**Kick-off: folding six-rotor farm drone, 30 L class**

Contract growers want one aircraft that spreads fertiliser and seed in the morning and can spray in the afternoon. We will build a folding six-rotor drone with a granule hopper, a spreader and an on-board spray system. Another team is designing the 30 L liquid tank, which will use the hopper's bay.

Volume is 20,000 a year. Works cost must stay below €4,500, battery included.

**Work**
- Payload 40 kg of granules at 1.1 kg/L, spread at up to 20 kg/min.
- Spray circuit rated at 5 bar, delivering at least 6 L/min.
- The pilot sees how much load is left.
- At full load: total thrust at least 1.2 times the weight, and 5 minutes of hover.
- It follows rows by satellite position, warns of obstacles all round and above, and shows pictures ahead and behind.

**Handling**
- Ready to fly without payload: at most 50 kg, for two people to lift. Battery at most 12 kg.
- In flight trim: at most 3.2 m across either way and 0.9 m high.
- Folded: it fits a pickup bed 1.5 m long and 1.1 m wide between the wheel arches, under a 1.0 m cover.
- One person folds it, changes the battery and lifts out the empty hopper, all without tools.
- It must refuse to start with an arm unlocked.

**Surroundings**
- Fertiliser dust, rain, and a hose-down every evening.
- Landings at full load with a 3 g shock, on level ground.

**Fixed interface**
- Our field chargers serve packs of 51.8 V nominal.

Processes and suppliers are open. Please come back with a layout, the load cases behind it, and a plain list of what is met and what still needs a test.

# The design

I start with weight. I budget 38 kg ready to fly, so 78 kg with payload. A piece-by-piece estimate with wiring comes nearer 44 kg, so I also check 84 kg. Hover then needs 128 to 137 N from each rotor. I size for 183 N: six give 1,098 N, or 1.33 times the heavier weight.

Rotor diameter trades power against arm length. A 1,080 mm rotor would just fill the 3.2 m limit and save about a tenth of the hover power. It also pushes each rotor some 115 mm further out, which adds weight and hinge load. I take 965 mm on 1,010 mm centres, leaving 45 mm between discs. Ideal power for 183 N on that disc is 1.87 kW. The motor's peak, 8.7 N m at 2,830 rpm, is 2.58 kW, so the propeller must reach 72% of ideal. Torque follows thrust, so hover takes 6.1 to 6.5 N m against 7.4 rated (60 A × 9.55/77 rpm/V). The drive is direct, with no reducer. Two 6001 bearings carry the shaft and its thrust.

**Getting four long arms past each other**

Each side arm is 730 mm from hinge face to rotor, but the two hinge faces on a side are only 547 mm apart. Folded flat in one plane, the arms would collide. Plug-in arms avoid that, but every setup would mean mating power plugs and hoses. I roll the hinge axes 18° instead. Front arms fold aft and up, their tips rising 223 mm; rear arms fold forward and down by 229 mm. The rear pair must fold first. Fore and aft arms drop 90°.

Full thrust gives 183 × 0.73 = 134 N m at a side hinge. On a front arm, 41 N m of it tries to open the joint, adding 41/0.077 = 530 N at the latch. An over-centre lever pulls about 2 kN, set by a screw under its cam. The other 127 N m lies across the pin. Clamping alone keeps the 58 mm collar shut only to about 50 N m; beyond that the ears on the 8 mm pin share the load. That keeps the joint compact, but hover alone brings up to 137 × 0.73 × cos 18° = 95 N m, so the collar would gape on every flight, and a lost arm brings the aircraft down. A stronger latch, pulling about 2 × 127/50 + 0.5 = 5.6 kN, must keep it shut at full thrust; lever, links and lugs have to be sized for that, and it will cost weight and hand force. Stiffness and wear need a rig test. The model that follows still lacks this latch and the hopper's latches below; both hold up its release. A spring catch holds the lever, and a Hall switch reads it and bars the start.

The arm tube is 50 × 1.2 mm. At the socket's mouth the stress is 183 × 649/2,192 = 54 MPa, and the tip bends about 4 mm. Carbon of the same size would save 0.6 kg over six arms. The cost target decides for drawn 6061, sawn and drilled. It also decides that all six arms share one root, motor mount, latch and motor. At 120,000 of each a year, the root, the mount and the motor's base and bell are die-cast in A380, then bored, drilled and tapped; the latch lever is investment-cast steel.

**A bay open from above**

Hopper and battery both drop through the frame. One cast ring would need a large tool, and a new one whenever the bay changed. I use extruded 6063 boxes, 34 × 70 mm along the sides and 26 × 70 mm across, joined by cast corners and eight identical 7075 plates. Spring pins take the plates' shear. The beams stand 332 mm apart around a 310 mm hopper waist.

A battery sliding in from behind would meet the rear crossmember and the aft arm, so it goes in vertically, behind the hopper, onto an upward blade connector. The hopper sits 35 mm forward of centre; with everything else balanced at the centre, emptying it moves the balance by 40 × 35/78 = 18 mm. The hopper is blow-moulded HDPE because its belly overhangs the waist, and two injected halves would need a long weld. It rests on two load cells, and keys with 1.5 mm of play locate it. Only its weight holds it down, so a gust or a sudden drop could throw it out in flight. A hand latch on each side must tie it to the frame, with enough play to leave the load cells free. The blown walls offer such a latch no ledge, so its hold on the hopper, its strength and its play have still to be worked out.

Under the neck, a servo turns the gate through 3:1, giving 3 N m at its peak. The 196 mm disc runs at 1,300 rpm, 13.3 m/s at the rim. Throwing 20 kg/min takes 0.33 × 13.3² = 58 W of the motor's 150 W.

**Power, water and wash-down**

The six speed controllers draw up to 60 A each, 360 A together, so the battery path is rated at 400 A. Controllers in the body would need three heavy phase leads down each arm; at the tips, two supply leads and a thin pair suffice. The controller cases are finned castings with gaskets, sealed leads and membrane vents. The power and signal boards sit in moulded flame-retardant nylon housings, closed from below.

Two bought pumps give 7.2 L/min. Sixteen size-01 nozzles pass that at about 4 bar. Hoses run outside the arms on rubber bands, with slack at the hinges; the arms' power leads run inside beams and tubes. Radars, cameras, satellite antennas, valves and flow meter are bought too. Covers and trays are injection-moulded PC-ABS, and the propeller blades glass-filled nylon.

The legs are 25 mm tubes, tied by four spokes to a hub that carries the radar. The feet stand 205 mm ahead of the centre and 272 mm behind it. At 3 g, with the balance 18 mm forward, each front foot takes 78 × 29.43 × 290/477/2 = 698 N. With a 98 mm lever to the leg, a 22 × 1.5 mm skid would see 698 × 98/464 = 147 MPa, or about 158 MPa at the heavier weight. That is close to the yield of 6063-T6, about 170 MPa, and a skid that folds tips the aircraft with its rotors turning. So the wall is 2.5 mm, which gives 158 × 464/673 = 109 MPa for some 0.3 kg more.

Assembly starts with the frame, then landing gear, trays and pumps. Complete arms are pinned on; housings, covers and propellers follow, then hopper and battery. For service, each arm has its own plug under the power board, and the controller opens from below.

**What is met and what is not yet known**

- Payload: 36 L is needed and the hopper holds about 40 L brim-full. Granules heap under the mouth and leave the top corners partly empty, so 40 kg isn't shown yet; the heaped volume is to be worked out and tried.
- Spreading 20 kg/min: motor power suffices; flow through the gate to be tested.
- Spray: 7.2 L/min, met on pump rating. The pumps are rated at 5 bar, but their bypass opens at 5.5. Valves, meter, hose and fittings have no rating yet and must be specified for that; the assembled circuit is to be pressure-tested.
- Load reading: fitted; accuracy in flight to be tested.
- Thrust: 1.43 times the weight at 78 kg, 1.33 at 84 kg; the 183 N is to be proved on a stand, once the nylon blades' stress and fatigue at that thrust are worked out.
- Hover: 80% of 29 Ah at about 210 A gives 6.6 minutes, or 5.9 at 84 kg; to be tested.
- Position, obstacle warning and pictures: equipment fitted, performance to be tested. The lower radar hangs only 59 mm above the ground, so stubble can reach it; it must hang higher or get a guard.
- Mass: 38 kg budget, 44 kg estimate, both under 50 kg; to be weighed. Battery about 10.2 kg of the 12 allowed, met by estimate.
- Flight size: 2.69 × 2.86 m and 0.79 m high, met against 3.2 m and 0.9 m.
- Folded size: about 1.20 × 0.75 × 0.86 m over the arms, and about 0.92 m wide over the laid-back blades; met by estimate against 1.5 × 1.1 × 1.0 m. The front legs stop the rear arms from folding closer.
- Work without tools: met for the battery, which lifts out by its handle once its pawl is pressed. Missed for folding and for the hopper, which needs one plug pulled and its latches opened: these and the stronger arm latches are still to be designed, and their hand force tried.
- Arm joints shut at full thrust, and hopper held down in flight: missed until those latches are designed.
- Start lock: fitted on all six arms; to be tested.
- Dust, rain and hosing: to be tested.
- 3 g landing: to be tested; by calculation the front bends of the skids see 109 MPa, against a yield of about 170 MPa. It also puts about 64 kg on each 50 kg load cell, so the cells are specified with a safe overload of 75 kg. The hopper's blown shoulders, which rest on those cells, have still to be calculated for the shock.
- 51.8 V: met, 14 cells × 3.7 V.
- Cost: not costed; the parts list must be priced against €4,500 before release. Stock tube, shared arm parts and moulded housings serve it.
- 20,000 a year: the processes suit it; line capacity is not yet checked.

design.py (build123d, millimetres) builds the pieces and their assembly, and ends with product, the parts list, where each made piece names the folder of its shop programs. Its other words: bodies: what moves as one, the first standing still; joins: how the copies of a body hold; joints: a tree, each at 0 in the pose drawn; after: joints that move first; holds_by: the pair that keeps a setting, or hand, or load; stops: copies that meet at the end of a range; couples: gears, screws, belts and cables; springs: their two ends; order: each copy with the way it comes from, and how far; show: about six seconds of the product at work; comes_out: pulls right out; limbs: a latch, tab or flap that bends as part of its piece; carries: the load of its use; yearly: how many are made in a year; spec: the ratings, loads, sizes and flows of such a product; drives: what moves each axis; tools: tool points with their payload; balances: it walks, flies, swims or balances; unit: two parts of one bought reducer or screw; harnesses: wires and cables with their ends, holds and runs, cut to length. Part 1 of 5:

FILE: design.py
"""Folding six-rotor agricultural drone of the 30 L class, with granule hopper, spreader and spray system."""

import math
from collections import namedtuple

from build123d import *


UP, DOWN, FORE, AFT, LEFT, RIGHT = (0, 0, 1), (0, 0, -1), (1, 0, 0), (-1, 0, 0), (0, 1, 0), (0, -1, 0)
ORIGIN, BOTH, CUT = (0, 0, 0), (1, -1), Mode.SUBTRACT
Hole = namedtuple("Hole", "at along d depth tap ream sink pitch", defaults=(0, 0, 0, 0))
CLEAR_M3, CLEAR_M4, CLEAR_M5 = 3.4, 4.5, 5.5
CORE_M3, CORE_M4, CORE_M5 = 2.5, 3.3, 4.2
PILOT = 2.4  # for 2.9 thread-forming screws
WALL = 2.5
BOARD_T, BOARD_HOLE = 1.6, 3.2
GASKET_T, GASKET_GAP = 1.5, 1.2  # free, and squeezed to the collars round the screws
FOAM_T = 2  # gaskets on long plastic flanges are soft closed-cell EPDM foam, in the same gap
VENT_D, VENT_T, VENT_HOLE = 14, 0.3, 4  # a membrane lets air, but no water, into the speed controllers and to the barometer

# Centre frame
FRAME_Z, FRAME_H = 525, 70
FRAME_TOP, FRAME_LOW = FRAME_Z + FRAME_H / 2, FRAME_Z - FRAME_H / 2
BEAM_Y, BEAM_W, BEAM_END = 183, 34, 223
BEAM_IN, BEAM_OUT = BEAM_Y - BEAM_W / 2, BEAM_Y + BEAM_W / 2
CROSS_X, CROSS_W = 258, 26
CROSS_OUT = CROSS_X + CROSS_W / 2
WEB_T, FLANGE_T = 2, 4
CORNER_END, CORNER_WALL = 310, 5
PLATE_T = 2.5
PLATE_TOP, PLATE_LOW = FRAME_TOP + PLATE_T, FRAME_LOW - PLATE_T
PLATE_OUTLINE = [(195, BEAM_OUT), (195, BEAM_IN), (244, BEAM_IN, 20), (244, 121), (272, 121), (272, 150), (306, 168), (306, BEAM_OUT)]
BEAM_SCREWS = [(202, BEAM_Y), (216, BEAM_Y)]
CORNER_SCREWS = [(234, BEAM_Y), (266, BEAM_Y), (298, BEAM_Y)]
CROSS_SCREWS = [(CROSS_X, 151), (CROSS_X, 129)]
FRAME_PIN_D, FRAME_PIN_L, CORNER_PIN, CROSS_PIN = 5, 8, (282, BEAM_Y), (CROSS_X, 140)  # they take each plate's 2 kN of shear off its screws
LIMITER_D = 7  # frame screws clamp on steel sleeves where they pass through plastic
LIMITER_HEAD_D, LIMITER_HEAD_T = 11, 1  # it laps the lugs of housings and posts

SIDE_ROTOR, END_ROTOR = (505, 946), 860
SWEEP = 18.5
LONG_ARM, SHORT_ARM = 730, 410  # joint face to rotor axis
FOLD_ROLL = 18  # front arms fold upward, rear arms downward
FRONT_FOLD, REAR_FOLD, END_FOLD = 114, 109, 90
TUBE_D, TUBE_WALL = 50, 1.2
SOCKET_D, SOCKET_DEPTH, SLEEVE_D, THROAT_D = 50.2, 75, 56, 44  # with room for the drawn tube's tolerance and the glue
Arm = namedtuple("Arm", "name x y heading length roll fold hand blades")
ARMS = [
    Arm("fore", END_ROTOR, 0, 0, SHORT_ARM, 90, END_FOLD, 1, 60),
    Arm("front left", SIDE_ROTOR[0], SIDE_ROTOR[1], 90 - SWEEP, LONG_ARM, 180 + FOLD_ROLL, FRONT_FOLD, -1, -26),
    Arm("rear left", -SIDE_ROTOR[0], SIDE_ROTOR[1], 90 + SWEEP, LONG_ARM, FOLD_ROLL, REAR_FOLD, 1, -22),
    Arm("aft", -END_ROTOR, 0, 180, SHORT_ARM, 90, END_FOLD, -1, 100),
    Arm("rear right", -SIDE_ROTOR[0], -SIDE_ROTOR[1], -90 - SWEEP, LONG_ARM, 180 - FOLD_ROLL, REAR_FOLD, 1, 84),
    Arm("front right", SIDE_ROTOR[0], -SIDE_ROTOR[1], SWEEP - 90, LONG_ARM, -FOLD_ROLL, FRONT_FOLD, -1, 88),
]

# Folding joint: X along the arm from the joint face, Z along the pin, the latch on +Y
COLLAR_D, SNOUT_BORE, SNOUT_L, CORNER_FLOOR, ROOT_FLOOR = 58, 51, 38, -42, 6
PIN_Y, PIN_D, BUSH_D, BUSH_FLANGE = -39, 8, 10, 1
KNUCKLE_R, KNUCKLE_Z = 9, 17
EAR_IN, EAR_OUT = KNUCKLE_Z + BUSH_FLANGE + 0.1, 25
EAR_CUTTER, EAR_CUT_X, EAR_CUT_Y = 8, -10, -30.2
ROOT_BOLT_X = 56
LATCH_X, LATCH_Y, LATCH_W, LATCH_PIN = -10, 38, 14, 5
LINK_PITCH, LINK_W, LINK_T, LINK_PLAY = 38, 13, 2, 0.3
CAM_R, CAM_THROW, CAM_PAST, CAM_PRELOAD = 7, 2, 10, 0.04
CATCH_X, CATCH_TOP, ANVIL_D, ANVIL_L = 9, LATCH_Y + 7, 6, 16  # the cam bears on a screw's head, run out past the rivets' play to a pull of 2 kN and locked by its nut
SEAT_X0, SEAT_X1, PADDLE_UNDER = 67, 79, -5.3  # the shut lever lies on this seat of the arm root
BARB_X, BARB_L, BARB_H = 14, 6, 1.8  # on the lever's edge, from its pivot
SAFETY_X, SAFETY_T, SAFETY_OPEN, SAFETY_SCREWS = 35, 0.5, 6.5, [(70, 29.5), (76, 29.5)]
LINK_TAIL, LEVER_OPEN, SIDE_LINK_OPEN, END_LINK_OPEN = 5, 62, 41, 45
BRACKET_L = END_ROTOR - SHORT_ARM - CROSS_OUT
BRACKET_BOLTS = [(y * 25, z * 33) for y in BOTH for z in BOTH]
BRACKET_SLOT_X, BRACKET_BEADS = -BRACKET_L + 50, (-92, -85)

# Arm tip: X outward from the rotor axis, Z up from the tube's axis
TUBE_END = -120
MOUNT_END, MOUNT_LOW, DECK_Z, DRUM_D = TUBE_END - SOCKET_DEPTH, -29, 30, 78
MOUNT_BOLT_X = -160
BUNG_X, BUNG_T, BUNG_HOLES = -132, 6, [(0, 10, 11), (-14, -8, 3)]
MOTOR_SCREWS = [(25, 0), (0, 25), (-25, 0), (0, -25)]  # M5 on a 50 circle
DECK_T, PHASE_X = 4, -42.5
ESC_X0, ESC_X1, ESC_STEP, ESC_W, ESC_LOW = MOUNT_END, -56, -128, 62, -66
ESC_MID, ESC_L = (ESC_X0 + ESC_X1) / 2, ESC_X1 - ESC_X0
ESC_TOP, ESC_FLOOR, ESC_BOARD_Z, ESC_EAR = MOUNT_LOW - WALL - GASKET_GAP, -46, -42, 4
ESC_SCREWS = [(x, y * 36) for x in (-180, -72) for y in BOTH]
ESC_BOARD_SCREWS = [(x, side * 21) for x in (-185, -66) for side in BOTH]
ESC_SEAL, ESC_SEAL_Z, ESC_SEAL_T = [(-97, 23.2), (-74, 23.2), (-63, 14)], -25, 5
ESC_PAD_X, LIGHT_X, LIGHT_D, ESC_VENT_X = ESC_STEP + 14, -182, 6, -107.5
ESC_PAD, ESC_PAD_T, ESC_PAD_Z = (24, 46), 2, ESC_BOARD_Z - 1.6  # the pad lies on a pedestal of the case, close under the bridge
STEM_SCREWS = [(x * 22.5, y * 22.5) for x in BOTH for y in BOTH]
STEM_TOP, STEM_LOW, STEM_T, STEM_W, STEM_FLANGE = -43, -235, 22, 30, 57
GUARD_TOP, GUARD_LOW = 14, -54
TEE_Z, SPLITTER_Z = -212, -108
TEE_HALF, TEE_PORT, TEE_LUG_Z, TEE_BOLT_Y, TEE_STAND = 32, 18, -14, 7, 10.5
PORT_D, PORT_PITCH, PORT_L = 10, 1, 7  # M10 x 1 hose ports
BAR_T, BAR_H, BAR_TEE_Y = 5, 16, 88
VALVE_H, UNION_H, ELBOW_H, HOSE_D = 48, 18, 11, 8
BAND_W, BAND_X, BAND_TURN = 10, (115, 365), (-60, 65)  # from the joint, and turned toward the latch
BAND_EYE = (0, -(TUBE_D + HOSE_D) / 2 - WALL, 0)

# Motor and propeller: Z up from the mount's deck
BASE_D, BELL_D = 104, 112
STATOR_D, STATOR_H, STATOR_Z, STATOR_SEAT, TEETH = 100, 18, 16, 36, 36
RING_D, RING_Z, RING_H, MAGNETS = 108, 13, 25, 42
SHAFT_D, BEARING_D, BEARING_W = 12, 28, 8  # 6001, sealed, clearance C3
BEARING_Z = (4, 28)
DECK_SPIGOT = BEARING_Z[0] - 0.3  # it centres the motor, and ends short of the lower bearing
BEARING_TOP = BEARING_Z[1] + BEARING_W
HUB_TOP = BEARING_TOP + 2
BELL_Z, BELL_ROOF, BELL_TOP = 33, 41, 55
SHAFT_HEAD_D, SHAFT_HEAD_H, SHAFT_PRESS = 16, 3, 0.04
JOURNAL_D, BEARING_SEAT = SHAFT_D + 0.01, BEARING_D + 0.02  # m5; the outer rings slide in and are bonded, which leaves the balls their clearance
HUB_SCREWS = [(x * 12, y * 12) for x in BOTH for y in BOTH]
PROP_D, PIVOT_R, PIVOT_D = 965, 36, 8
DISC_D, CLAMP_T, BLADE_T, BLADE_WASHER = 100, 4, 6.1, 1
BLADE_Z = BELL_TOP + CLAMP_T + BLADE_WASHER + BLADE_T / 2
PIVOT_L, CLAMP_Z = 20, BLADE_Z + BLADE_T / 2 + BLADE_WASHER
PIVOT_SHIM, PIVOT_WASHER = 1, 1.6
PIVOT_SPRING_Z = CLAMP_Z + CLAMP_T + PIVOT_SHIM
PIVOT_SPRING_H = BELL_TOP + PIVOT_L - PIVOT_SPRING_Z  # 3.9 free and 2.4 flat: the disc springs clamp the blade with about 700 N
BLADE_ROWS = [  # from the pivot, chord, pitch angle, thickness, share of it above the chord
    (14, 28, 0, 5, 0.5), (44, 36, 3, 5.6, 0.5), (80, 58, 15, 5.6, 0.65), (125, 76, 21, 5.6, 0.75), (180, 74, 20, 5.4, 0.8), (245, 63, 16, 4.8, 0.8),
    (310, 52, 13, 4.2, 0.8), (370, 42, 11, 3.4, 0.8), (420, 32, 10, 2.7, 0.8), (PROP_D / 2 - PIVOT_R, 17, 9.5, 2, 0.75)]

# Landing gear
LEG_TOP, SKID_Y, SKID_ENDS = (262, 181), 270, {1: 310, -1: -390}
LEG_D, LEG_WALL, SKID_D, SKID_WALL, SKID_BEND = 25, 1.4, 22, 2.5, 66
BUMPER_D, BUMPER_BORE, BUMPER_L, BUMPER_X = 36, 21.3, 48, (205, -272)
SKID_Z = BUMPER_D / 2
LEG_SEAT, LEG_START, LEG_SOCKET, LEG_BOLT, LEG_SLEEVE = 25.1, 8, 48, 32, 31
LEG_TEE_L, LEG_TEE_BOLT, CHEEK_X, SPIGOT = 50, -12, 30, 55
BRACE_Z, SPOKE_D, SPOKE_WALL, SPOKE_START, SPOKE_BOLT_R = 175, 18, 1, 20, 44
BRACE_BOSS, RADAR_D, RADAR_H, RADAR_GAP = 13, 96, 92, 24
SPOKE_CLIP_X, SPOKE_CLIP_EYE = 170, SPOKE_D / 2 + 3
RADAR_SCREWS = [(42, 0), (0, 36), (-42, 0), (0, -36)]

# Fittings on the beams
BEAM_BOLT_Z, SPACER_SLEEVE = 22, 8  # bolts through the hollow members clamp on sleeves, bonded so that they stay when a bolt is drawn
REST_X, REST_W, REST_JAW, REST_WALL = {1: -187, -1: 155}, 22, 31, 3  # upper and lower arm rests
JAW_D, JAW_BORE, JAW_MOUTH, JAW_T = 84, 55, 44, 8
HOPPER_GUIDE_X, HOPPER_GUIDE_W, HOPPER_GUIDE_T, GUIDE_FLOOR, GUIDE_SLOT = (155, -85), 40, 15, 3, 22
WEIGH_L, WEIGH_H, WEIGH_SEAT, WEIGH_SCREW_X = 180, 9, 5, 15
HOSE_Z, HOSE_TEE_ARM, HOSE_TEE_EAR = FRAME_LOW - 12, 20, 13
HOSE_TEE_X, HOSE_TEE_Y = 174, -100
HOSE_CLIP_X, HOSE_CLIP_EAR = (70, -70), 11
TIE_MOUNT_H, REAR_TIES, FRONT_TIE = 4.5, [(132, 510), (145, 522), (157, 534)], (145, 515)
BEAM_BUNG_X, BEAM_CABLE_Z, TRUNK_HOLE_X = 210, (516, 531), 191
BUNG_WINDOW, BUNG_WINDOW_Z = (20, 22), 28
TYPE_PLATE, TYPE_PLATE_T, TYPE_SCREWS = (100, 36), 1, [(side * 44, 10) for side in BOTH]

# Hopper
HOPPER_X, HOPPER_L, HOPPER_W, HOPPER_R = 35, 314, 446, 72
WAIST_L, WAIST_W, WAIST_R = 290, 310, 75
HOPPER_PLAY, KEY_Z = 1.5, 520  # a key on each side of the waist lies between two guides and along the beam
KEY_L, KEY_W = HOPPER_GUIDE_X[0] - HOPPER_GUIDE_X[1] - HOPPER_GUIDE_W - 2 * HOPPER_PLAY, 2 * (BEAM_IN - HOPPER_PLAY)
NECK_D, NECK_Z, FUNNEL_Z, WAIST_Z, SHOULDER_Z, HOPPER_TOP, MOUTH_TOP = 120, 326, 350, 436, 574, 768, 783
LID_X, LID_L, LID_W, LID_R, LID_LOW, LID_TOP = 12, 165, 275, 28, 775, 787
RIM_L, RIM_W, RIM_T = 187, 296, 3
MOUTH_INSET = 6.5
LID_PIN_X, LID_PIN_Z, LID_HINGE_Y, LID_PIN_D, LID_PIN_L = LID_X - LID_L / 2 - 6, LID_LOW, 75, 3, 30
LID_CATCH_X = LID_X + LID_L / 2 + 0.2

# Spreader: X and Y from the hopper's axis
FLOOR_Z = NECK_Z - 3
GEAR_MODULE, GATE_TEETH, PINION_TEETH, GEAR_T, BACKLASH = 1.5, 84, 28, 4, 0.15
GATE_Z, GATE_OPEN, GATE_HUB = FLOOR_Z - 0.2 - GEAR_T, 60, 24
PINION_Y = GEAR_MODULE * (GATE_TEETH + PINION_TEETH) / 2
SERVO_SCREWS = [(-14.5, PINION_Y), (34.5, PINION_Y)]
SERVO_EAR_Z = NECK_Z + 9
SHIELD_Z, SHIELD_D = GATE_Z - 0.2, 240
SHIELD_SCREW_R, SHIELD_POST_R, SHIELD_ANGLES = 73, 107, (30, 150, 270)
CRADLE_POST, CRADLE_T = 60, 3
CRADLE_Z = SHIELD_Z - WALL - CRADLE_POST
SPINNER_D, SPINNER_Z, SPINNER_SCREW_R, STIRRER_D = 196, CRADLE_Z + 32, 15, 8
SPINNER_MOTOR_R, STIRRER_RATIO, STIRRER_SHAFT_D, STIRRER_SOCKET, STIRRER_PIN_Z, WIPER_D = 44, 20, 14, 18, 9, 19
STIRRER_Z, STIRRER_RISE, STIRRER_BEND, STIRRER_ARM = SPINNER_Z, 54, (70, 16), 29
DUCT_R, DUCT_ANGLE, DUCT_BORE, DUCT_LOW, SPREADER_SOCKET = 108, -25, 8, SPINNER_Z - 3, (24, 28, 22)

# Battery and power module
BATTERY_X, BATTERY_L, BATTERY_W, BATTERY_CAP_W = -187, 106, 292, 320
BATTERY_LOW, BATTERY_SEAT, BATTERY_SPLIT, BATTERY_TOP = 398, 597, 600, 668
BATTERY_NOSE, BATTERY_RIB = -282, 11
BATTERY_SCREWS = [(BATTERY_X + x * 36, y * 153) for x in BOTH for y in BOTH] + [(-248, side * 63) for side in BOTH]
GUIDE_PLAY, CAP_LOW = 0.8, BATTERY_SPLIT + GASKET_GAP
HANDLE_Y, HANDLE_H, HANDLE_T, HANDLE_PAD = 104, 42, 13, 4.5
CELLS, CELL_T, CELL_W, CELL_H = 14, 6.7, 268, 196
BUS_Z, BUS_Y, BUS_X, BUS_T = 628, 24, -216, 3
HEADER_X, HEADER_L, HEADER_W, HEADER_BLADES, SOCKET_SCREW_Y = -265, 92, 18, (11, 17, 23, 29, 35), 51
PAWL_X, PAWL_Z, PAWL_W, PAWL_T, PAWL_OPEN = -293, 632, 16, 4, 6.5
PAWL_SPRING_Z, PAWL_SPRING_D, PAWL_SPRING_WIRE, PAWL_SPRING_L = 650, 7, 0.7, 10.2
LOOP_WIRE, LOOP_Y, LOOP_Z, LOOP_BEND, LOOP_LOW, LOOP_THREAD = 4, 15, 594, 6, 573.5, 14
LOOP_X = PAWL_X + (PAWL_T + LOOP_WIRE) / 2 + 0.3
POWER_X, POWER_L, HOUSING_W, POWER_TOP, POWER_BOARD_Z, POWER_BOARD_T = -281, 66, 240, 582, 569, 3.2
POWER_SCREWS = [(-266, y) for y in (-108, -54, 54, 108)] + [(-300, y) for y in (-32, 32)]
HOUSING_LUG = 3.5
SCOOP_X, SCOOP_Y, SCOOP = -261, 81, (15, 36, 3)
FLOOR_T, FLOOR_GAP = 2, 3  # floors under the power and signal boards
HEADER_FLANGE, BUTTON_X, BUTTON_D, BUTTON_RING_Z = 3.5, BATTERY_X + 32, 12, BATTERY_TOP - 3
ARM_SOCKET_X, ARM_SOCKET_Y = -294, (68, 86, 104, 50, -104, -86)
ARM_SOCKET_H, ARM_PLUG_H = 12, 18

# Nose
MODULE_X, MODULE_Y, MODULE_L, MODULE_W, MODULE_H, MODULE_FLANGE = 254, (76, 0, -76), 88, 62, 15, 3
MODULE_SCREWS = [(x * 42, y * 31) for x in BOTH for y in BOTH]
MODULE_BOARD_SCREWS = [(x * 32, 0) for x in BOTH]
CARRIER_L, MODULE_Z, SIGNAL_BOARD_Z = 104, 584.8, 572
CARRIER_TOP = MODULE_Z - GASKET_GAP
CARRIER_RIB = (2, 2.5)  # from screw to screw under each long side of a gasket
SIGNAL_SCREWS = [(x, side * y) for x, y in ((232, 38), (280, 38), (234, 110)) for side in BOTH]
CARRIER_VENT = (MODULE_X, 0, SIGNAL_BOARD_Z - FLOOR_GAP - FLOOR_T)  # out of the rotors' wash
SOCKET_ROW_X = 219
ANTENNA_X, ANTENNA_Y, ANTENNA_Z, ANTENNA_D = 250, 156, 610, 48
UP_RADAR_X, UP_RADAR_Z, UP_RADAR_SCREW_Y = 346, 573, 27
PUMP_X, PUMP_Y, PUMP_SIZE, PUMP_HEAD_L, PUMP_PORTS = 345, 62, 56, 75, (20, 56)
PUMP_Z = FRAME_TOP - PUMP_SIZE / 2
HANGER_SCREW_Y, PUMP_SCREW_Y, CABLE_HOLE = (66, 106), (6, 42), (84, -3, 22)
HANGER_Y, HANGER_W, HANGER_T = sum(HANGER_SCREW_Y) / 2, 60, 6  # with its pump it rings at about 120 Hz, above the blades' beat
HANGER_X0, HANGER_X1 = CROSS_X - 12, PUMP_X + 14
AERIALS, AERIAL_STUD = [(322, side * 86) for side in BOTH], 9
IMU_SIZE, IMU_H, AVIONICS_HUMP = 30, 10, 11
METER_W, METER_LOW, METER_SCREW_Y, METER_IN = 44, 440, 30, (275, 11, 452)
STRAINER_X, STRAINER_D = 210, 36

# Covers and trays, by their corners left of the centre line
COVER_LOW, COVER_TOP, COVER_DRAFT, COVER_EDGE, COVER_POST = PLATE_TOP + 0.5, 616, 5, 10, 40
FRONT_COVER = [(196, 135, 80), (178, 221, 18), (305, 221, 80), (390, 194, 26), (399, 60, 14), (422, 44, 18)]
NOSE_SLOPE = (308, 11)  # where the top begins to fall, and its angle
REAR_COVER = [(-222, 217, 18), (-338, 213, 24), (-352, 54, 14), (-370, 40, 18)]
FIN_WINDOW = (86, 59)
TRAY_TOP, TRAY_LOW, TRAY_BACK = PLATE_TOP + WALL, 436, CORNER_END + 1
TRAY_RIM = {1: [(TRAY_BACK, 215), (387, 191, 24), (395, 50, 60)], -1: [(TRAY_BACK, 208), (335, 207, 16), (348, 50, 60)]}
TRAY_FLOOR = {1: [(TRAY_BACK + 3, 190), (372, 174, 24), (384, 50, 60)], -1: [(TRAY_BACK + 3, 180), (332, 179, 10), (340, 50, 60)]}
CAMERA_X, CAMERA_SCREW_Y = {1: 366, -1: 324}, 26


# Sockets of the boards, with their nets in the order of their pins
VOLTS, HOVER_AMPS = 51.8, 35
Socket = namedtuple("Socket", "ref y nets")
NOSE_SOCKETS = {  # only plugs of one supply fit each other's sockets: 4 ways for 15 V, 6 for the pumps, a smaller family for the load cells
    "meter": Socket("J1", 36, "V15F GND FLOW1 FLOW2"),
    "upward radar": Socket("J2", 51, "V15B GND AUXH AUXL"),
    "camera": Socket("J3", 65, "V15F GND FRONTP FRONTN"),
    "left pump": Socket("J4", 81, "VP1 GND PUMP1 SPEED1 - -"),
    "left scale": Socket("J5", 96, "EXCITE GND LOAD1P LOAD1N"),
    "spreader": Socket("J6", -31, "VSP GND SPIN SPEED3 VGATE GND GATE -"),
    "radar": Socket("J7", -47, "V15R GND AUXH AUXL"),
    "trunk": Socket("J8", -64, "VAUX VAUX V15B CANH REARP GND GND VFC CANL REARN"),
    "right pump": Socket("J9", -82.5, "VP2 GND PUMP2 SPEED2 - -"),
    "right scale": Socket("J10", -97, "EXCITE GND LOAD2P LOAD2N"),
}
MODULE_PINS = {
    "radio": "+5V GND CANH CANL FRONTP FRONTN REARP REARN - - - - GND GND AERIAL1 GND GND GND AERIAL2 GND",
    "flight": "+5V GND CANH CANL AUXH AUXL TX1 RX1 - - - - TX2 RX2 - - - - GND GND",
    "spray": "V5S GND AUXH AUXL PUMP1 PUMP2 SPIN GATE SPEED1 SPEED2 SPEED3 FLOW1 FLOW2 GND EXCITE GND LOAD1P LOAD1N LOAD2P LOAD2N",
}
IMU_NETS = "+3V3 GND SCK MOSI MISO IMU"
HEADER_PINS = [*[(pole, 0, side * y, 11.4, 1.6) for pole, side in enumerate(BOTH, 1) for y in HEADER_BLADES],  # number, place and size of each hole
               *[(pin, x, y, 1.7, 1.7) for pin, (x, y) in enumerate(((3, 3), (-3, 3), (-3, -3), (3, -3)), 3)]]
ARM_SOCKET_PINS = [(1, 7, 0, 4.6, 4.6), (2, -7, 0, 4.6, 4.6), (3, 0, 2, 1, 1), (4, 0, -2, 1, 1)]
Lead = namedtuple("Lead", "ref x y hole jacket")
ESC_WIRES = {"VBAT": Lead("J1", -86, 6, 4.2, 6.2), "GND": Lead("J2", -86, -6, 4.2, 6.2), "U": Lead("J6", -71, 11, 3.4, 5.3), "V": Lead("J7", -71, 0, 3.4, 5.3), "W": Lead("J8", -71, -11, 3.4, 5.3)}
ESC_PLUGS = {"can": Lead("J3", -79, -17.5, 0, 2.8), "switch": Lead("J4", -88, -17.5, 0, 3), "valves": Lead("J5", -83, 17.5, 0, 4)}
REAR_CAMERA_NETS = "V15B GND REARP REARN"
STRIP_PINS, STRIP_H = [(x, y) for x in range(-9, 10, 2) for y in BOTH], 7
SMA_H, SMA_PITCH = 8, 5.08
MODULE_PLUG_Y, RTK_SOCKET_Y, TRUNK_Y, REAR_CAMERA_Y = -16, 110, -68, -50
COAX_SOCKETS = [(x, side * y) for x, y in ((SOCKET_ROW_X + 3, RTK_SOCKET_Y), (287, 49)) for side in BOTH]

# ---------------------------------------------------------------- features


def slope(angle):
    return math.tan(math.radians(angle))


def polar(r, angle):
    return r * math.cos(math.radians(angle)), r * math.sin(math.radians(angle))


def facing(at, way):
    """The plane through a point that looks along a direction; its own X is X, or Y if it looks along X."""
    way = Vector(way).normalized()
    side = Vector(LEFT if abs(way.X) > 0.99 else FORE)
    return Plane(origin=at, x_dir=side - way * side.dot(way), z_dir=way)


def oblong(w, h, r=0):
    with BuildSketch(mode=Mode.PRIVATE) as sketch:
        if 2 * r >= min(w, h):
            SlotOverall(max(w, h), min(w, h), rotation=90 * (h > w))
        elif r:
            RectangleRounded(w, h, r)
        else:
            Rectangle(w, h)
    return sketch.sketch


def outline(points, r=0):
    """A closed outline with rounded corners; a third number gives a corner its own radius."""
    turning = sum(a[0] * b[1] - a[1] * b[0] for a, b in zip(points, points[1:] + points[:1]))
    with BuildSketch(mode=Mode.PRIVATE) as sketch:
        Polygon(*[p[:2] for p in points[::1 if turning > 0 else -1]], align=None)
        for p in points:
            if radius := p[2] if len(p) > 2 else r:
                fillet(sketch.vertices().sort_by_distance((*p[:2], 0))[0], radius)
    return sketch.sketch


def mirrored(half):
    """The corners of an outline that is symmetric about X, from those on its +Y side."""
    return half + [(p[0], -p[1], *p[2:]) for p in half[::-1] if p[1]]


def inset(sketch, by):
    return Sketch([Face(sketch.face().outer_wire().offset_2d(-by, Kind.INTERSECTION))]) if by else sketch


def prism(plane, sketch, depth, draft=0, mode=Mode.ADD, both=False):
    """A sketch extruded from a plane, narrowing by its draft."""
    solid = extrude(sketch, amount=depth, taper=draft, mode=Mode.PRIVATE).solid()
    if both:
        solid = solid.fuse(solid.mirror(Plane.XY))
    return add(plane.location * solid, mode=mode)


def block(at, way, w, h, depth, r=0, draft=0, mode=Mode.ADD, both=False):
    """A rounded block or pocket; with a negative draft it widens."""
    if draft < 0:
        grow = depth * slope(-draft)
        return block(Vector(at) + Vector(way) * depth, -Vector(way), w + 2 * grow, h + 2 * grow, depth, r and r + grow, -draft, mode)
    return prism(facing(at, way), oblong(w, h, r), depth, draft, mode, both)


def post(at, way, d, depth, draft=0, mode=Mode.ADD):
    """A round boss or hole, narrowing by its draft."""
    plane = facing(at, way)
    return add(Solid.make_cone(d / 2, max(d / 2 - depth * slope(draft), 0), depth, plane) if draft else Solid.make_cylinder(d / 2, depth, plane), mode=mode)


def revolved(profile, at, way):
    return facing(at, way).location * revolve(Plane.XZ * outline(profile), Axis.Z, mode=Mode.PRIVATE)


def turned(profile, at=ORIGIN, way=UP, mode=Mode.ADD):
    """A profile of radii and heights, revolved."""
    return add(revolved(profile, at, way), mode=mode)


def hexagon(at, way, flats, depth, mode=Mode.ADD):
    return prism(facing(at, way), outline([polar(flats / math.sqrt(3), 60 * k) for k in range(6)]), depth, mode=mode)


def ring_of(sketch, z, depth, count, start=0, draft=0, mode=Mode.ADD):
    """A circular pattern of one extruded sketch."""
    solid = extrude(sketch, amount=depth, taper=draft, mode=Mode.PRIVATE).solid()
    return add([Pos(0, 0, z) * Rot(0, 0, start + 360 * k / count) * solid for k in range(count)], mode=mode)


def drilled(holes):
    """Drilled holes with their points; a thread stops three pitches short of the hole's end."""
    tools = []
    for h in holes:
        r = (h.ream or h.d) / 2
        wall = [(h.tap / 2, 0), (h.tap / 2, thread_depth(h)), (r, thread_depth(h))] if h.tap else [(r, 0)]
        if h.sink:
            wall[:1] = [(h.sink / 2, 0), (wall[0][0], h.sink / 2 - wall[0][0])]
        tools.append(revolved([(0, 0), *wall, (r, h.depth), (0, h.depth + 0.3 * h.d)], h.at, h.along))
    add(tools, mode=CUT)


def thread_depth(hole):
    return round(hole.depth - 3 * (hole.tap - hole.d), 1)


def screw_boss(at, way, height, d=7, depth=None):
    """A cored boss for a thread-forming screw; at is its free end, way points to its root."""
    post(at, way, d, height, -1)
    post(at, way, PILOT, depth or height - 0.5, 0.5, CUT)


# ---------------------------------------------------------------- folding joints


def tip_place(arm):
    return Pos(arm.x, arm.y, FRAME_Z) * Rot(0, 0, arm.heading)


def joint_place(arm):
    return tip_place(arm) * Pos(-arm.length, 0, 0) * Rot(arm.roll, 0, 0)


def spot(place, point):
    return tuple((place * Pos(*point)).position)


def heading(place, way):
    return tuple((place * Pos(*way)).position - place.position)


PIN_HOLE = Hole((0, PIN_Y, EAR_OUT), DOWN, 7.8, 2 * EAR_OUT + 3, ream=PIN_D, sink=PIN_D + 0.8)
LUG_HOLE = Hole((LATCH_X, LATCH_Y, LATCH_W / 2 + 1), DOWN, LATCH_PIN + 0.1, LATCH_W + 3)
FRAME_FROM_CORNER = joint_place(ARMS[1]).inverse()


def hinge_half(lug_back, cast):
    """The two ears and the latch lug of a fixed bracket."""
    lean = slope(1)
    with BuildPart(mode=Mode.PRIVATE) as ear:
        prism(Plane.XY.offset(EAR_IN - 4), outline([(0, -8), (0, PIN_Y), (-8, PIN_Y - 4), (-27, -8)]), 15)
        post((0, PIN_Y, EAR_IN - 4), UP, 2 * KNUCKLE_R, 15)
        split(bisect_by=Plane((0, PIN_Y, EAR_IN - 0.5), z_dir=(-lean, lean, 1)))
        split(bisect_by=Plane((0, PIN_Y, EAR_OUT + 0.5), z_dir=(-lean, lean, -1)))
    add([ear.part, ear.part.mirror(Plane.XY)])
    with BuildPart(mode=Mode.PRIVATE) as lug:
        prism(Plane.XY, outline([(-1, 26), (-2, LATCH_Y + 6.5, 6), *lug_back]), LATCH_W)
        split(bisect_by=Plane((LATCH_X, LATCH_Y, 2), z_dir=(-lean, -lean, 1)))
        split(bisect_by=Plane((LATCH_X, LATCH_Y, LATCH_W / 2), z_dir=(-lean, -lean, -1)))
    add([lug.part, lug.part.mirror(Plane.XY)])
    if not cast:
        for z in ear_passes():
            block((EAR_CUT_X, EAR_CUT_Y - 15, z), FORE, 30 + EAR_CUTTER, EAR_CUTTER, 25, EAR_CUTTER / 2, mode=CUT)
        drilled([PIN_HOLE, LUG_HOLE])


def ear_passes():
    return [side * z for side in BOTH for z in (EAR_IN - EAR_CUTTER / 2, EAR_OUT + EAR_CUTTER / 2)]


def corner_holes():
    faces = ((FRAME_TOP, DOWN), (FRAME_LOW, UP))
    holes = [Hole((x, y, z), way, CORE_M4, 11, tap=4) for x, y in CORNER_SCREWS for z, way in faces] + [Hole((*CORNER_PIN, z), way, FRAME_PIN_D, FRAME_PIN_L) for z, way in faces]
    return [hole._replace(at=spot(FRAME_FROM_CORNER, hole.at), along=heading(FRAME_FROM_CORNER, hole.along)) for hole in holes]


def behind_snout():
    """The room behind the drafted face that a corner bracket's snout stands on."""
    reach = 200
    return extrude(outline(mirrored([(-reach, reach), (-SNOUT_L - reach * slope(1), reach), (-SNOUT_L, 0)])), amount=reach, both=True, mode=Mode.PRIVATE)


def make_left_corner_bracket(cast=False):
    """Turned over, it also serves the rear corner of its side."""
    frame = FRAME_FROM_CORNER
    shoulder = Vector(BEAM_END, BEAM_OUT) + Vector(polar(40, 90 - SWEEP))
    with BuildPart(mode=Mode.PRIVATE) as body:
        plan = [(BEAM_END, BEAM_IN), (CORNER_END, BEAM_IN), (CORNER_END, shoulder.Y), (shoulder.X, shoulder.Y), (BEAM_END, BEAM_OUT)]
        prism(Plane(frame * Pos(0, 0, FRAME_LOW)), outline(plan), FRAME_H)
        add(behind_snout(), mode=Mode.INTERSECT)
        split(bisect_by=Plane.XY.offset(-49))  # a flat for the gate
    with BuildPart(mode=Mode.PRIVATE) as room:
        block((CORNER_END - 63, BEAM_IN - 1, FRAME_Z), LEFT, 120, FRAME_H - 2 * CORNER_WALL, 70, 4, 1)
        plan = [(180, 160), (CORNER_END, 160), (CORNER_END, shoulder.Y), (shoulder.X + 4.5, shoulder.Y), (BEAM_END + 2.5, BEAM_OUT - 3, 1), (180, BEAM_OUT - 3)]
        prism(Plane.XY.offset(FRAME_LOW), outline(plan), FRAME_H, mode=Mode.INTERSECT)
        split(bisect_by=facing(spot(frame.inverse(), (CORNER_FLOOR, 0, 0)), heading(frame.inverse(), AFT)))
    with BuildPart() as bracket:
        post(ORIGIN, AFT, COLLAR_D, SNOUT_L + 2, -1)
        add(body.part)
        hinge_half([(-20, LATCH_Y + 7, 6), (-34, 26)], cast)
        add(frame * room.part, mode=CUT)
        turned([(0, 0), (SNOUT_BORE / 2 + 1, 0), (SNOUT_BORE / 2, 1), (SNOUT_BORE / 2 - 0.9, -CORNER_FLOOR), (0, -CORNER_FLOOR)], way=AFT, mode=CUT)
        if not cast:
            drilled(corner_holes())
    return bracket.part


def make_right_corner_bracket(cast=False):
    left = make_left_corner_bracket(cast)
    with BuildPart() as bracket:
        mirror(left, Plane.XY)
    return bracket.part


BRACKET_BORE = [(0, 0), (SNOUT_BORE / 2 + 1, 0), (SNOUT_BORE / 2, 1), (SNOUT_BORE / 2 + 0.7, 34), (30.2, BRACKET_L), (0, BRACKET_L)]
BRACKET_HOLES = [Hole((-BRACKET_L, y, z), FORE, CORE_M5, 12, tap=5) for y, z in BRACKET_BOLTS]


def make_centre_bracket(cast=False):
    with BuildPart() as bracket:
        turned([(0, 0), (COLLAR_D / 2, 0), (COLLAR_D / 2, 34), (33, BRACKET_L - 3), (0, BRACKET_L - 3)], way=AFT)
        for x in BRACKET_BEADS:
            turned([(0, -1.6), (30, -1.6), (34, -1.2, 0.8), (34, 1.2, 0.8), (30, 1.6), (0, 1.6)], (x, 0, 0), AFT)
        with BuildPart() as foot:
            prism(facing((-BRACKET_L, 0, 0), FORE), outline(mirrored([(FRAME_H / 2, 40.4, 6), (0, 41), (-FRAME_H / 2, 40.4, 6)])), 8)
            prism(Plane.XY, outline(mirrored([(-BRACKET_L - 1, 40), (-BRACKET_L + 6.5, 40), (-BRACKET_L + 7.5, 0)])), 50, mode=Mode.INTERSECT, both=True)
        hinge_half([(-19, LATCH_Y + 7, 6), (-28, 26)], cast)
        turned(BRACKET_BORE, way=AFT, mode=CUT)
        block((BRACKET_SLOT_X, -36, 0), LEFT, 56, 24, 14, 12, 3, CUT)
        if not cast:
            drilled(BRACKET_HOLES)
    return bracket.part


def tube_socket(mouth, way, cast):
    """The seat of an arm tube: cored with draft, then bored."""
    r = SOCKET_D / 2
    wall = [(r - 0.3, 0), (r - 1.7, SOCKET_DEPTH)] if cast else [(r + 0.6, 0), (r, 0.6), (r, SOCKET_DEPTH)]
    turned([(0, 0), *wall, (THROAT_D / 2, SOCKET_DEPTH), (THROAT_D / 2 - 0.4, SOCKET_DEPTH + ROOT_FLOOR + 3), (0, SOCKET_DEPTH + ROOT_FLOOR + 3)], mouth, way, CUT)


ROOT_L = ROOT_FLOOR + SOCKET_DEPTH
LEVER_X, PADDLE_W = LATCH_X + LINK_PITCH, 20
SAFETY_Z = PADDLE_W / 2 + 0.2
ANVIL_X = LEVER_X - CAM_R - CAM_THROW + CAM_PRELOAD
ROOT_HOLES = [Hole((0, PIN_Y, KNUCKLE_Z), DOWN, 9.8, 2 * KNUCKLE_Z + 3, ream=BUSH_D, sink=BUSH_D + 0.8),
              Hole((ROOT_BOLT_X, 0, SLEEVE_D / 2 + 1), DOWN, 5.1, SLEEVE_D + 4), Hole((0, LATCH_Y, 0), FORE, 5, CATCH_X + 7, tap=ANVIL_D),
              *[Hole((x, y, SAFETY_Z), DOWN, CORE_M3, 9, tap=3) for x, y in SAFETY_SCREWS]]


def make_arm_root(cast=False):
    with BuildPart() as root:
        turned([(0, 0), (COLLAR_D / 2, 0), (COLLAR_D / 2, 8), (SLEEVE_D / 2, 11), (SLEEVE_D / 2, ROOT_L - 1), (SLEEVE_D / 2 - 0.6, ROOT_L), (0, ROOT_L)], way=FORE)
        prism(Plane.XY, outline([(-3, -10), (6.5, -10), (6.5, PIN_Y), (-3, PIN_Y)]), KNUCKLE_Z, 1, both=True)
        prism(Plane.XY, outline([(2, -26), (48, -26), (2, PIN_Y - 6)]), 2.5, 3, both=True)
        prism(Plane.XY, outline([(-3, 26), (CATCH_X, 26), (CATCH_X, CATCH_TOP, 1), (-3, CATCH_TOP)]), LATCH_W / 2, 1, both=True)
        for x0, x1, top in ((-3, CATCH_X + 4, LATCH_Y - LINK_W / 2), (SEAT_X0, SEAT_X1, LATCH_Y + PADDLE_UNDER)):  # seats of the links and of the lever
            prism(Plane.XY, outline([(x0, 25.4), (x1, 25.4), (x1, top), (x0, top)]), SAFETY_Z, 1, both=True)
        split(bisect_by=Plane.YZ)
        for way in (UP, DOWN):
            post((0, PIN_Y, 0), way, 2 * KNUCKLE_R, KNUCKLE_Z, 1)
            post((0, PIN_Y, 0), way, BUSH_D - 2.2, KNUCKLE_Z, -2, CUT)
            post((CATCH_X / 2, COLLAR_D / 2, 0), way, 3, SAFETY_Z + 1, -1.5, CUT)
            post((ROOT_BOLT_X, 0, way[2] * 24), way, 13, SLEEVE_D / 2 - 23, 8)
        tube_socket((ROOT_L, 0, 0), AFT, cast)
        post(ORIGIN, FORE, THROAT_D + 4, 3, 45, CUT)
        post((0, LATCH_Y, 0), FORE, ANVIL_D - 1.6, CATCH_X - 2, 2.5, CUT)
        if not cast:
            drilled(ROOT_HOLES)
    return root.part


LEVER_HOLES = [Hole((0, 0, PADDLE_W / 2 + BARB_H + 1), DOWN, LATCH_PIN + 0.1, PADDLE_W + 2)]


def make_latch_lever(cast=False):
    """Its cam pulls the joint shut, and has passed dead centre when the paddle lies on its seat and the barb snaps into the safety catch."""
    edge, ridge = PADDLE_W / 2, PADDLE_UNDER - 2
    with BuildPart() as lever:
        for way in (UP, DOWN):
            post((*polar(CAM_THROW, 180 - CAM_PAST), 0), way, 2 * CAM_R, LATCH_W / 2, 1.5)
        prism(Plane.XY, outline([(0, 5), (6, 7.5), (10, 0), (10, -5), (1, -5)]), LATCH_W / 2 - 3, 2, both=True)
        prism(Plane.XY, outline([(2, 3), (52, -4), (2, -4)]), 2, 3, both=True)
        prism(Plane.XY, outline([(7.5, 1), (3.5, 7), (6, 9), (11, 2), (12, -2.5), (66, -2.5, 6), (78, 4), (79.5, 1.5), (67, PADDLE_UNDER, 8), (7.5, PADDLE_UNDER)], 1), edge, both=True)
        prism(facing((BARB_X, 0, 0), FORE), outline([(ridge, -edge), (ridge, edge), (-3.3, edge + BARB_H), (-2.5, edge + BARB_H), (-2.5, -edge)]), BARB_L)
        if not cast:
            drilled(LEVER_HOLES)
    return lever.part


def make_latch_link():
    """Its tail stops on the bracket when the latch is open."""
    with BuildPart() as link:
        block(((LINK_PITCH - LINK_TAIL) / 2, 0, 0), UP, LINK_PITCH + LINK_TAIL + LINK_W, LINK_W, LINK_T, LINK_W / 2)
        for x in (0, LINK_PITCH):
            post((x, 0, 0), UP, LATCH_PIN + 0.1, LINK_T, mode=CUT)
    return link.part


def make_safety_catch():
    """A spring blade beside the lever. Its window holds the barb between cam and seat, so that neither lever nor links can lift; a thumb pushes its tab aside."""
    low, top, tab = 26.4, LATCH_Y + 1, LATCH_Y + 9
    with BuildPart() as blade:
        prism(Plane.XY, outline([(SAFETY_X, low), (SEAT_X1 + 1, low), (SEAT_X1 + 1, top), (SAFETY_X + 9, top), (SAFETY_X + 9, tab), (SAFETY_X, tab)], 2), SAFETY_T)
        block((LEVER_X + BARB_X + BARB_L / 2, LATCH_Y - 5, 0), UP, BARB_L + 2.4, 5.6, SAFETY_T, 0.6, mode=CUT)
        for x, y in SAFETY_SCREWS:
            post((x, y, 0), UP, 3.2, SAFETY_T, mode=CUT)
    return blade.part


def tube_length(arm):
    return arm.length + TUBE_END - ROOT_FLOOR


def tube_holes(arm):
    y, z = polar(1, 90 + arm.roll)
    r = TUBE_D / 2 + 1
    return [Hole((ROOT_BOLT_X - arm.length, r * y, r * z), (0, -y, -z), 5.1, TUBE_D + 3), Hole((MOUNT_BOLT_X, r, 0), RIGHT, 5.1, TUBE_D + 3)]


def arm_tube(arm):
    with BuildPart() as tube:
        post((TUBE_END, 0, 0), AFT, TUBE_D, tube_length(arm))
        post((TUBE_END, 0, 0), AFT, TUBE_D - 2 * TUBE_WALL, tube_length(arm), mode=CUT)
        drilled(tube_holes(arm))
    return tube.part


def make_short_tube():
    return arm_tube(ARMS[0])


def make_left_tube():
    return arm_tube(ARMS[2])


def make_right_tube():
    return arm_tube(ARMS[5])


# ---------------------------------------------------------------- arm tips

MOUNT_HOLES = [*[Hole((x, y, MOUNT_LOW), UP, CORE_M4, 11, tap=4) for x, y in ESC_SCREWS],
               *[Hole((x, y, MOUNT_LOW), UP, CORE_M4, 13, tap=4) for x, y in STEM_SCREWS],
               Hole((MOUNT_BOLT_X, SLEEVE_D / 2 + 1, 0), RIGHT, 5.1, SLEEVE_D + 4)]


def arch(x0, x1, r, low, mode=Mode.ADD):
    """A channel along X: round above the tube's axis, with drafted walls below."""
    side, lift = polar(r, 1)
    foot = side + (lift - low) * slope(1)
    with BuildSketch(mode=Mode.PRIVATE) as sketch:
        with BuildLine():
            Polyline((-side, lift), (-foot, low), (foot, low), (side, lift))
            ThreePointArc((side, lift), (0, r), (-side, lift))
        make_face()
    prism(facing((x0, 0, 0), FORE), sketch.sketch, x1 - x0, mode=mode)


def mount_room():
    r, roof = SLEEVE_D / 2, DECK_Z - DECK_T
    with BuildPart(mode=Mode.PRIVATE) as room:
        arch(TUBE_END, -15, r - WALL, MOUNT_LOW)
        split(bisect_by=Plane((TUBE_END + 4, 0, MOUNT_LOW), z_dir=(1, 0, -slope(1.5))))
        turned([(0, MOUNT_LOW), (DRUM_D / 2 - 2.2, MOUNT_LOW), (DRUM_D / 2 - 3.6, roof, 2), (0, roof)])
        for angle in range(45, 360, 90):
            prism(facing((0, 0, roof), DOWN), Rot(0, 0, angle) * Pos(math.hypot(*STEM_SCREWS[0]) + 5, 0) * oblong(19, 9, 4.5), roof - MOUNT_LOW, 1, CUT)
    return room.part


def make_motor_mount(cast=False):
    r, roof = SLEEVE_D / 2, DECK_Z - DECK_T
    with BuildPart(mode=Mode.PRIVATE) as pockets:
        for side in BOTH:
            block(((MOUNT_END + TUBE_END) / 2 + 1, side * 17, MOUNT_LOW), UP, SOCKET_DEPTH - 4, 18, 14, 2, 2)
        post((MOUNT_END, 0, 0), FORE, SLEEVE_D - 1, SOCKET_DEPTH + 2, mode=CUT)
    with BuildPart() as mount:
        arch(MOUNT_END, -15, r, MOUNT_LOW)
        turned([(0, MOUNT_LOW), (DRUM_D / 2, MOUNT_LOW), (DRUM_D / 2 - 1.2, DECK_Z, 1.5), (BEARING_D / 2 - 0.1, DECK_Z),
                (BEARING_D / 2 - 0.3, DECK_Z + DECK_SPIGOT), (0, DECK_Z + DECK_SPIGOT)])
        for x, y in ESC_SCREWS:
            block((x, y - math.copysign(2.5, y), MOUNT_LOW), UP, 10, 15, 6.5, 3, 2)
        add([mount_room(), pockets.part], mode=CUT)
        post((0, 0, roof), UP, 24, DECK_T + DECK_SPIGOT, 3, CUT)
        for x, y in MOTOR_SCREWS:
            post((x, y, DECK_Z), DOWN, CLEAR_M5, DECK_T, -3, CUT)
        block((PHASE_X - 2, 0, DECK_Z), DOWN, 17, 26, 12, 5, 3, CUT)
        tube_socket((MOUNT_END, 0, 0), FORE, cast)
        if not cast:
            drilled(MOUNT_HOLES)
    return mount.part


def make_cable_bung():
    with BuildPart() as bung:
        post(ORIGIN, UP, TUBE_D - 2 * TUBE_WALL + 0.4, BUNG_T)
        for x, y, d in BUNG_HOLES:
            post((x, y, 0), UP, d, BUNG_T, mode=CUT)
    return bung.part


def make_hose_band():
    eyes = ((ORIGIN, TUBE_D, 0.94 * TUBE_D), (BAND_EYE, HOSE_D, HOSE_D))  # place, what it goes on, free bore
    with BuildPart() as band:
        for at, d, _ in eyes:
            turned([(0, -BAND_W / 2), (d / 2 + WALL, -BAND_W / 2), (d / 2 + WALL + 0.2, 0), (d / 2 + WALL, BAND_W / 2), (0, BAND_W / 2)], at)
        for at, _, d in eyes:
            post((*at[:2], -BAND_W / 2), UP, d, BAND_W, mode=CUT)
    return band.part


def esc_flange(z, way, t, draft, hole=CLEAR_M4):
    """The outline that case, gasket and lid of a speed controller share."""
    with BuildSketch(mode=Mode.PRIVATE) as sketch:
        with Locations((ESC_MID, 0)):
            RectangleRounded(ESC_L, ESC_W + 2, 8)
        with Locations(*{(x, 0) for x, y in ESC_SCREWS}):
            SlotOverall(2 * ESC_SCREWS[0][1] + 12, 12, rotation=90)
    prism(facing((0, 0, z), way), sketch.sketch, t, draft)
    for x, y in ESC_SCREWS:
        post((x, y, z), way, hole + 2 * t * slope(draft), t, draft, CUT)

def make_esc_case():
    deep_mid, deep_l = (ESC_X0 + ESC_STEP) / 2, ESC_STEP - ESC_X0
    with BuildPart() as case:
        block((ESC_MID, 0, ESC_TOP), DOWN, ESC_L - 2, ESC_W, ESC_TOP - ESC_LOW, 7, 2)
        fillet(case.edges().group_by(Axis.Z)[0], 3)
        prism(Plane.XZ, outline([(ESC_STEP - 1, ESC_LOW - 1), (ESC_STEP, ESC_FLOOR - WALL, 1.5), (0, ESC_FLOOR - WALL), (0, ESC_LOW - 1)]), ESC_W, mode=CUT, both=True)
        with BuildPart() as fins:
            for k in range(-3, 4):
                block(((ESC_STEP + ESC_X1) / 2 - 3, 7 * k, ESC_FLOOR - 1), DOWN, ESC_X1 - ESC_STEP - 1, 2.6, ESC_FLOOR - ESC_LOW - 3, 1, 1.5)
            split(bisect_by=Plane((ESC_X1 - 4, 0, ESC_FLOOR - 8), z_dir=(-1, 0, 1.6)))
        esc_flange(ESC_TOP, DOWN, ESC_EAR, 3)
        with BuildPart(mode=CUT) as room:
            block((ESC_MID, 0, ESC_TOP), DOWN, ESC_L - 6, ESC_W - 4, ESC_TOP - ESC_LOW - 2, 5, 2)
            fillet(room.edges().group_by(Axis.Z)[0], 1.5)
            prism(Plane.XZ, outline([(ESC_STEP - 3, ESC_LOW - 1), (ESC_STEP - 2, ESC_FLOOR, 3), (0, ESC_FLOOR), (0, ESC_LOW - 1)]), ESC_W, mode=CUT, both=True)
        block((ESC_PAD_X, 0, ESC_PAD_Z), DOWN, *ESC_PAD, ESC_PAD_Z - ESC_FLOOR, 1.5, -10)
        post((LIGHT_X, 0, ESC_LOW), UP, LIGHT_D + 0.05, 2, -2, CUT)
    return case.part


def make_esc_gasket():
    with BuildPart() as gasket:
        esc_flange(0, UP, GASKET_T, 0, 8)
        block((ESC_MID, 0, 0), UP, ESC_L - 8, ESC_W - 6, GASKET_T, 4, mode=CUT)
    return gasket.part


def esc_seal_plan(grow):
    return inset(outline(mirrored(ESC_SEAL), 4), -grow)


def make_esc_lid():
    """The board hangs under it, and the seal of the leads sits in its collar."""
    under, board_top = MOUNT_LOW - WALL, ESC_BOARD_Z + BOARD_T
    with BuildPart() as lid:
        esc_flange(under, UP, WALL, 2)
        for x, y in ESC_SCREWS:
            post((x, y, under), DOWN, 7.6, GASKET_GAP)
            post((x, y, MOUNT_LOW), DOWN, CLEAR_M4 + 0.3, WALL + GASKET_GAP, mode=CUT)
        prism(Plane.XY.offset(MOUNT_LOW), esc_seal_plan(2), ESC_SEAL_Z + ESC_SEAL_T - MOUNT_LOW, 1)
        prism(facing((0, 0, ESC_SEAL_Z + ESC_SEAL_T), DOWN), esc_seal_plan(0), ESC_SEAL_T, 0.6, CUT)
        prism(Plane.XY.offset(under), esc_seal_plan(-1.2), ESC_SEAL_Z - under, 1, CUT)
        for x, y in ESC_BOARD_SCREWS:
            screw_boss((x, y, board_top), UP, under - board_top, 6.4, under - board_top)
        for side in BOTH:
            post((ESC_PAD_X, side * 21, board_top), UP, 3, under - board_top, -1)
        post((ESC_VENT_X, 0, under), UP, VENT_HOLE, WALL, 2, CUT)
    return lid.part


def make_esc_seal():
    """Each lead has a tight hole of its own."""
    with BuildPart() as seal:
        prism(Plane.XY, esc_seal_plan(0.8), ESC_SEAL_T)
        for wire in (ESC_WIRES | ESC_PLUGS).values():
            post((wire.x, wire.y, 0), UP, wire.jacket - 0.2, ESC_SEAL_T, mode=CUT)
    return seal.part


def make_esc_board():
    with BuildPart() as board:
        block((ESC_MID, 0, 0), UP, ESC_L - 10, ESC_W - 8, BOARD_T, 4)
        for x, y in ESC_BOARD_SCREWS:
            post((x, y, 0), UP, BOARD_HOLE, BOARD_T, mode=CUT)
        for wire in ESC_WIRES.values():
            post((wire.x, wire.y, 0), UP, wire.hole, BOARD_T, mode=CUT)
    return board.part


def guard_skin():
    with BuildPart(mode=Mode.PRIVATE) as skin:
        prism(facing((0, 0, GUARD_TOP), DOWN), outline(mirrored([(-54, 54, 12), (36, 54, 30), (68, 24, 20)])), GUARD_TOP - GUARD_LOW, 5)
        fillet(skin.edges().group_by(Axis.Z)[0], 5)
    return skin.part


def make_tip_guard():
    with BuildPart() as guard:
        add(guard_skin())
        post((0, 0, MOUNT_LOW), UP, DRUM_D + 0.6, GUARD_TOP - MOUNT_LOW, -1.5, CUT)
        block((-50, 0, GUARD_TOP), DOWN, 70, SLEEVE_D + 4, GUARD_TOP - MOUNT_LOW, 3, 1.5, CUT)
        block((0, 0, GUARD_LOW), UP, STEM_FLANGE + 4, STEM_FLANGE + 4, STEM_TOP - GUARD_LOW, 8, 4, CUT)
        post((0, 0, STEM_TOP), UP, 30, MOUNT_LOW - STEM_TOP, -2, CUT)
        for x, y in STEM_SCREWS:
            post((x, y, STEM_TOP), UP, 9.6, MOUNT_LOW - STEM_TOP, -2, CUT)
        post((45, 0, GUARD_LOW), UP, 20, 1.5, 20, CUT)
    return guard.part


STEM_FLANGE_T = 3


def stem_bore():
    with BuildPart(mode=Mode.PRIVATE) as bore:
        block((0, 0, STEM_TOP), DOWN, STEM_T - 3.4, STEM_W - 4, STEM_TOP - STEM_LOW, 3, 0.55)
    return bore.part


def make_nozzle_stem():
    under, half = STEM_TOP - STEM_FLANGE_T, STEM_FLANGE / 2
    lean = slope(0.6)
    with BuildPart() as stem:
        prism(Plane.XY.offset(under - 1), outline(mirrored([(half, half - 0.5, 6), (0, half), (-half, half - 0.5, 6)])), STEM_FLANGE_T + 1)
        for side in BOTH:
            split(bisect_by=Plane((side * STEM_SCREWS[0][0], 0, under), z_dir=(-side * lean, 0, 1)))
        post((0, 0, STEM_TOP - 1), DOWN, 44, 12, 15)
        post((0, 0, STEM_TOP - 13), DOWN, 44 - 24 * slope(15), 4, 70)
        prism(Plane.XY.offset(STEM_LOW), outline(mirrored([(STEM_T / 2, STEM_W / 2 - 0.4, 3), (0, STEM_W / 2), (-STEM_T / 2, STEM_W / 2 - 0.4, 3)])), under - STEM_LOW)
        post((0, 0, STEM_TOP), DOWN, 39, 11, 15, CUT)
        add(stem_bore(), mode=CUT)
        for x, y in STEM_SCREWS:
            post((x, y, STEM_TOP), UP, 9, MOUNT_LOW - STEM_TOP, 1)
            post((x, y, under - 1), UP, CLEAR_M4, MOUNT_LOW - under + 1, -0.6, CUT)
        for z in (TEE_Z, SPLITTER_Z):
            for side in BOTH:
                post((-STEM_T / 2, side * TEE_BOLT_Y, z + TEE_LUG_Z), FORE, CLEAR_M4, STEM_T, mode=CUT)
    return stem.part


TEE_HOLES = [Hole(at, way, PORT_D - PORT_PITCH, 12, tap=PORT_D, pitch=PORT_PITCH)
             for at, way in (((0, TEE_HALF, 0), RIGHT), ((0, -TEE_HALF, 0), LEFT), ((0, 0, TEE_PORT), DOWN))]
TEE_FIN = 1.5


def make_nozzle_tee(cast=False):
    with BuildPart() as tee:
        for way in (LEFT, RIGHT):
            turned([(0, 0), (6.5, 0), (6.5, TEE_HALF - 15), (7.5, TEE_HALF - 13), (7.5, TEE_HALF), (0, TEE_HALF)], way=way)
        turned([(0, 0), (6, 0), (6, 4), (7.5, 6), (7.5, TEE_PORT), (0, TEE_PORT)])
        block((0, 0, TEE_LUG_Z + 2), FORE, 28, 16, TEE_FIN, 3, 2, both=True)
        for side in BOTH:
            post((0, side * TEE_BOLT_Y, TEE_LUG_Z), FORE, 9.5, TEE_STAND, 1)
            post((-TEE_FIN, side * TEE_BOLT_Y, TEE_LUG_Z), FORE, CLEAR_M4, TEE_STAND + TEE_FIN, -0.6, CUT)
            post((0, side * TEE_HALF, 0), (0, -side, 0), 8.6, TEE_HALF, 0.7, CUT)
        post((0, 0, TEE_PORT), DOWN, 7.8, TEE_PORT, 1, CUT)
        if not cast:
            drilled(TEE_HOLES)
    return tee.part


BAR_HALF = BAR_TEE_Y + 16
BAR_HOLES = [Hole((BAR_T / 2, y + side * TEE_BOLT_Y, 0), AFT, CORE_M4, BAR_T + 4, tap=4) for y in (-BAR_TEE_Y, 0, BAR_TEE_Y) for side in BOTH]


def make_spray_bar():
    with BuildPart() as bar:
        block(ORIGIN, LEFT, BAR_T, BAR_H, BAR_HALF, both=True)
        drilled(BAR_HOLES)
    return bar.part


# ---------------------------------------------------------------- motors and propellers

BASE_HOLES = [Hole((x, y, 0), UP, CORE_M5, 13, tap=5) for x, y in MOTOR_SCREWS]
LIP_D = 24


def make_motor_base(cast=False):
    seat, bore = STATOR_SEAT / 2, BEARING_SEAT / 2
    if cast:
        hub = [(seat + 0.8, STATOR_Z), (seat + 0.3, HUB_TOP), (LIP_D / 2, HUB_TOP), (LIP_D / 2, BEARING_TOP - 0.4), (bore - 1.3, BEARING_TOP - 0.4), (bore - 0.3, 0)]
    else:
        hub = [(seat, STATOR_Z), (seat, HUB_TOP - 0.5), (seat - 0.5, HUB_TOP), (LIP_D / 2, HUB_TOP), (LIP_D / 2, BEARING_TOP), (bore, BEARING_TOP), (bore, 0.5), (bore + 0.5, 0)]
    with BuildPart() as base:
        turned([(BASE_D / 2, 0), (BASE_D / 2 - 0.3, 10), (BASE_D / 2 - 2, 10), (BASE_D / 2 - 2.6, WALL, 1), (seat + 2.2, WALL, 1), (seat + 1.7, STATOR_Z), *hub])
        ring_of(Pos(MOTOR_SCREWS[0][0] - 2.5, 0) * oblong(16, 11, 3.5), 1, 8, len(MOTOR_SCREWS), draft=3)
        for x, y in MOTOR_SCREWS:
            post((x, y, 0), UP, 3, 9, -2.5, CUT)
        block((PHASE_X + 0.5, 0, WALL), DOWN, 12.4, 21, WALL, 6.2, 4, CUT)
        for angle in range(-135, 136, 45):
            post((*polar(39, angle), 0), UP, 13, WALL, -4, CUT)
        if not cast:
            drilled(BASE_HOLES)
    return base.part


SPACER_D, SPACER_L = BEARING_D - 0.1, BEARING_Z[1] - BEARING_Z[0] - BEARING_W


def make_bearing_spacer():
    with BuildPart() as spacer:
        turned([(LIP_D / 2, 0), (SPACER_D / 2, 0), (SPACER_D / 2, SPACER_L - 0.4), (SPACER_D / 2 - 0.4, SPACER_L), (LIP_D / 2, SPACER_L)])
    return spacer.part


BELL_HOLES = [Hole((x, y, BELL_TOP), DOWN, CORE_M4, 11.5, tap=4) for x, y in HUB_SCREWS]
RING_SEAT, RING_TOP = RING_D + 0.06, RING_Z + RING_H
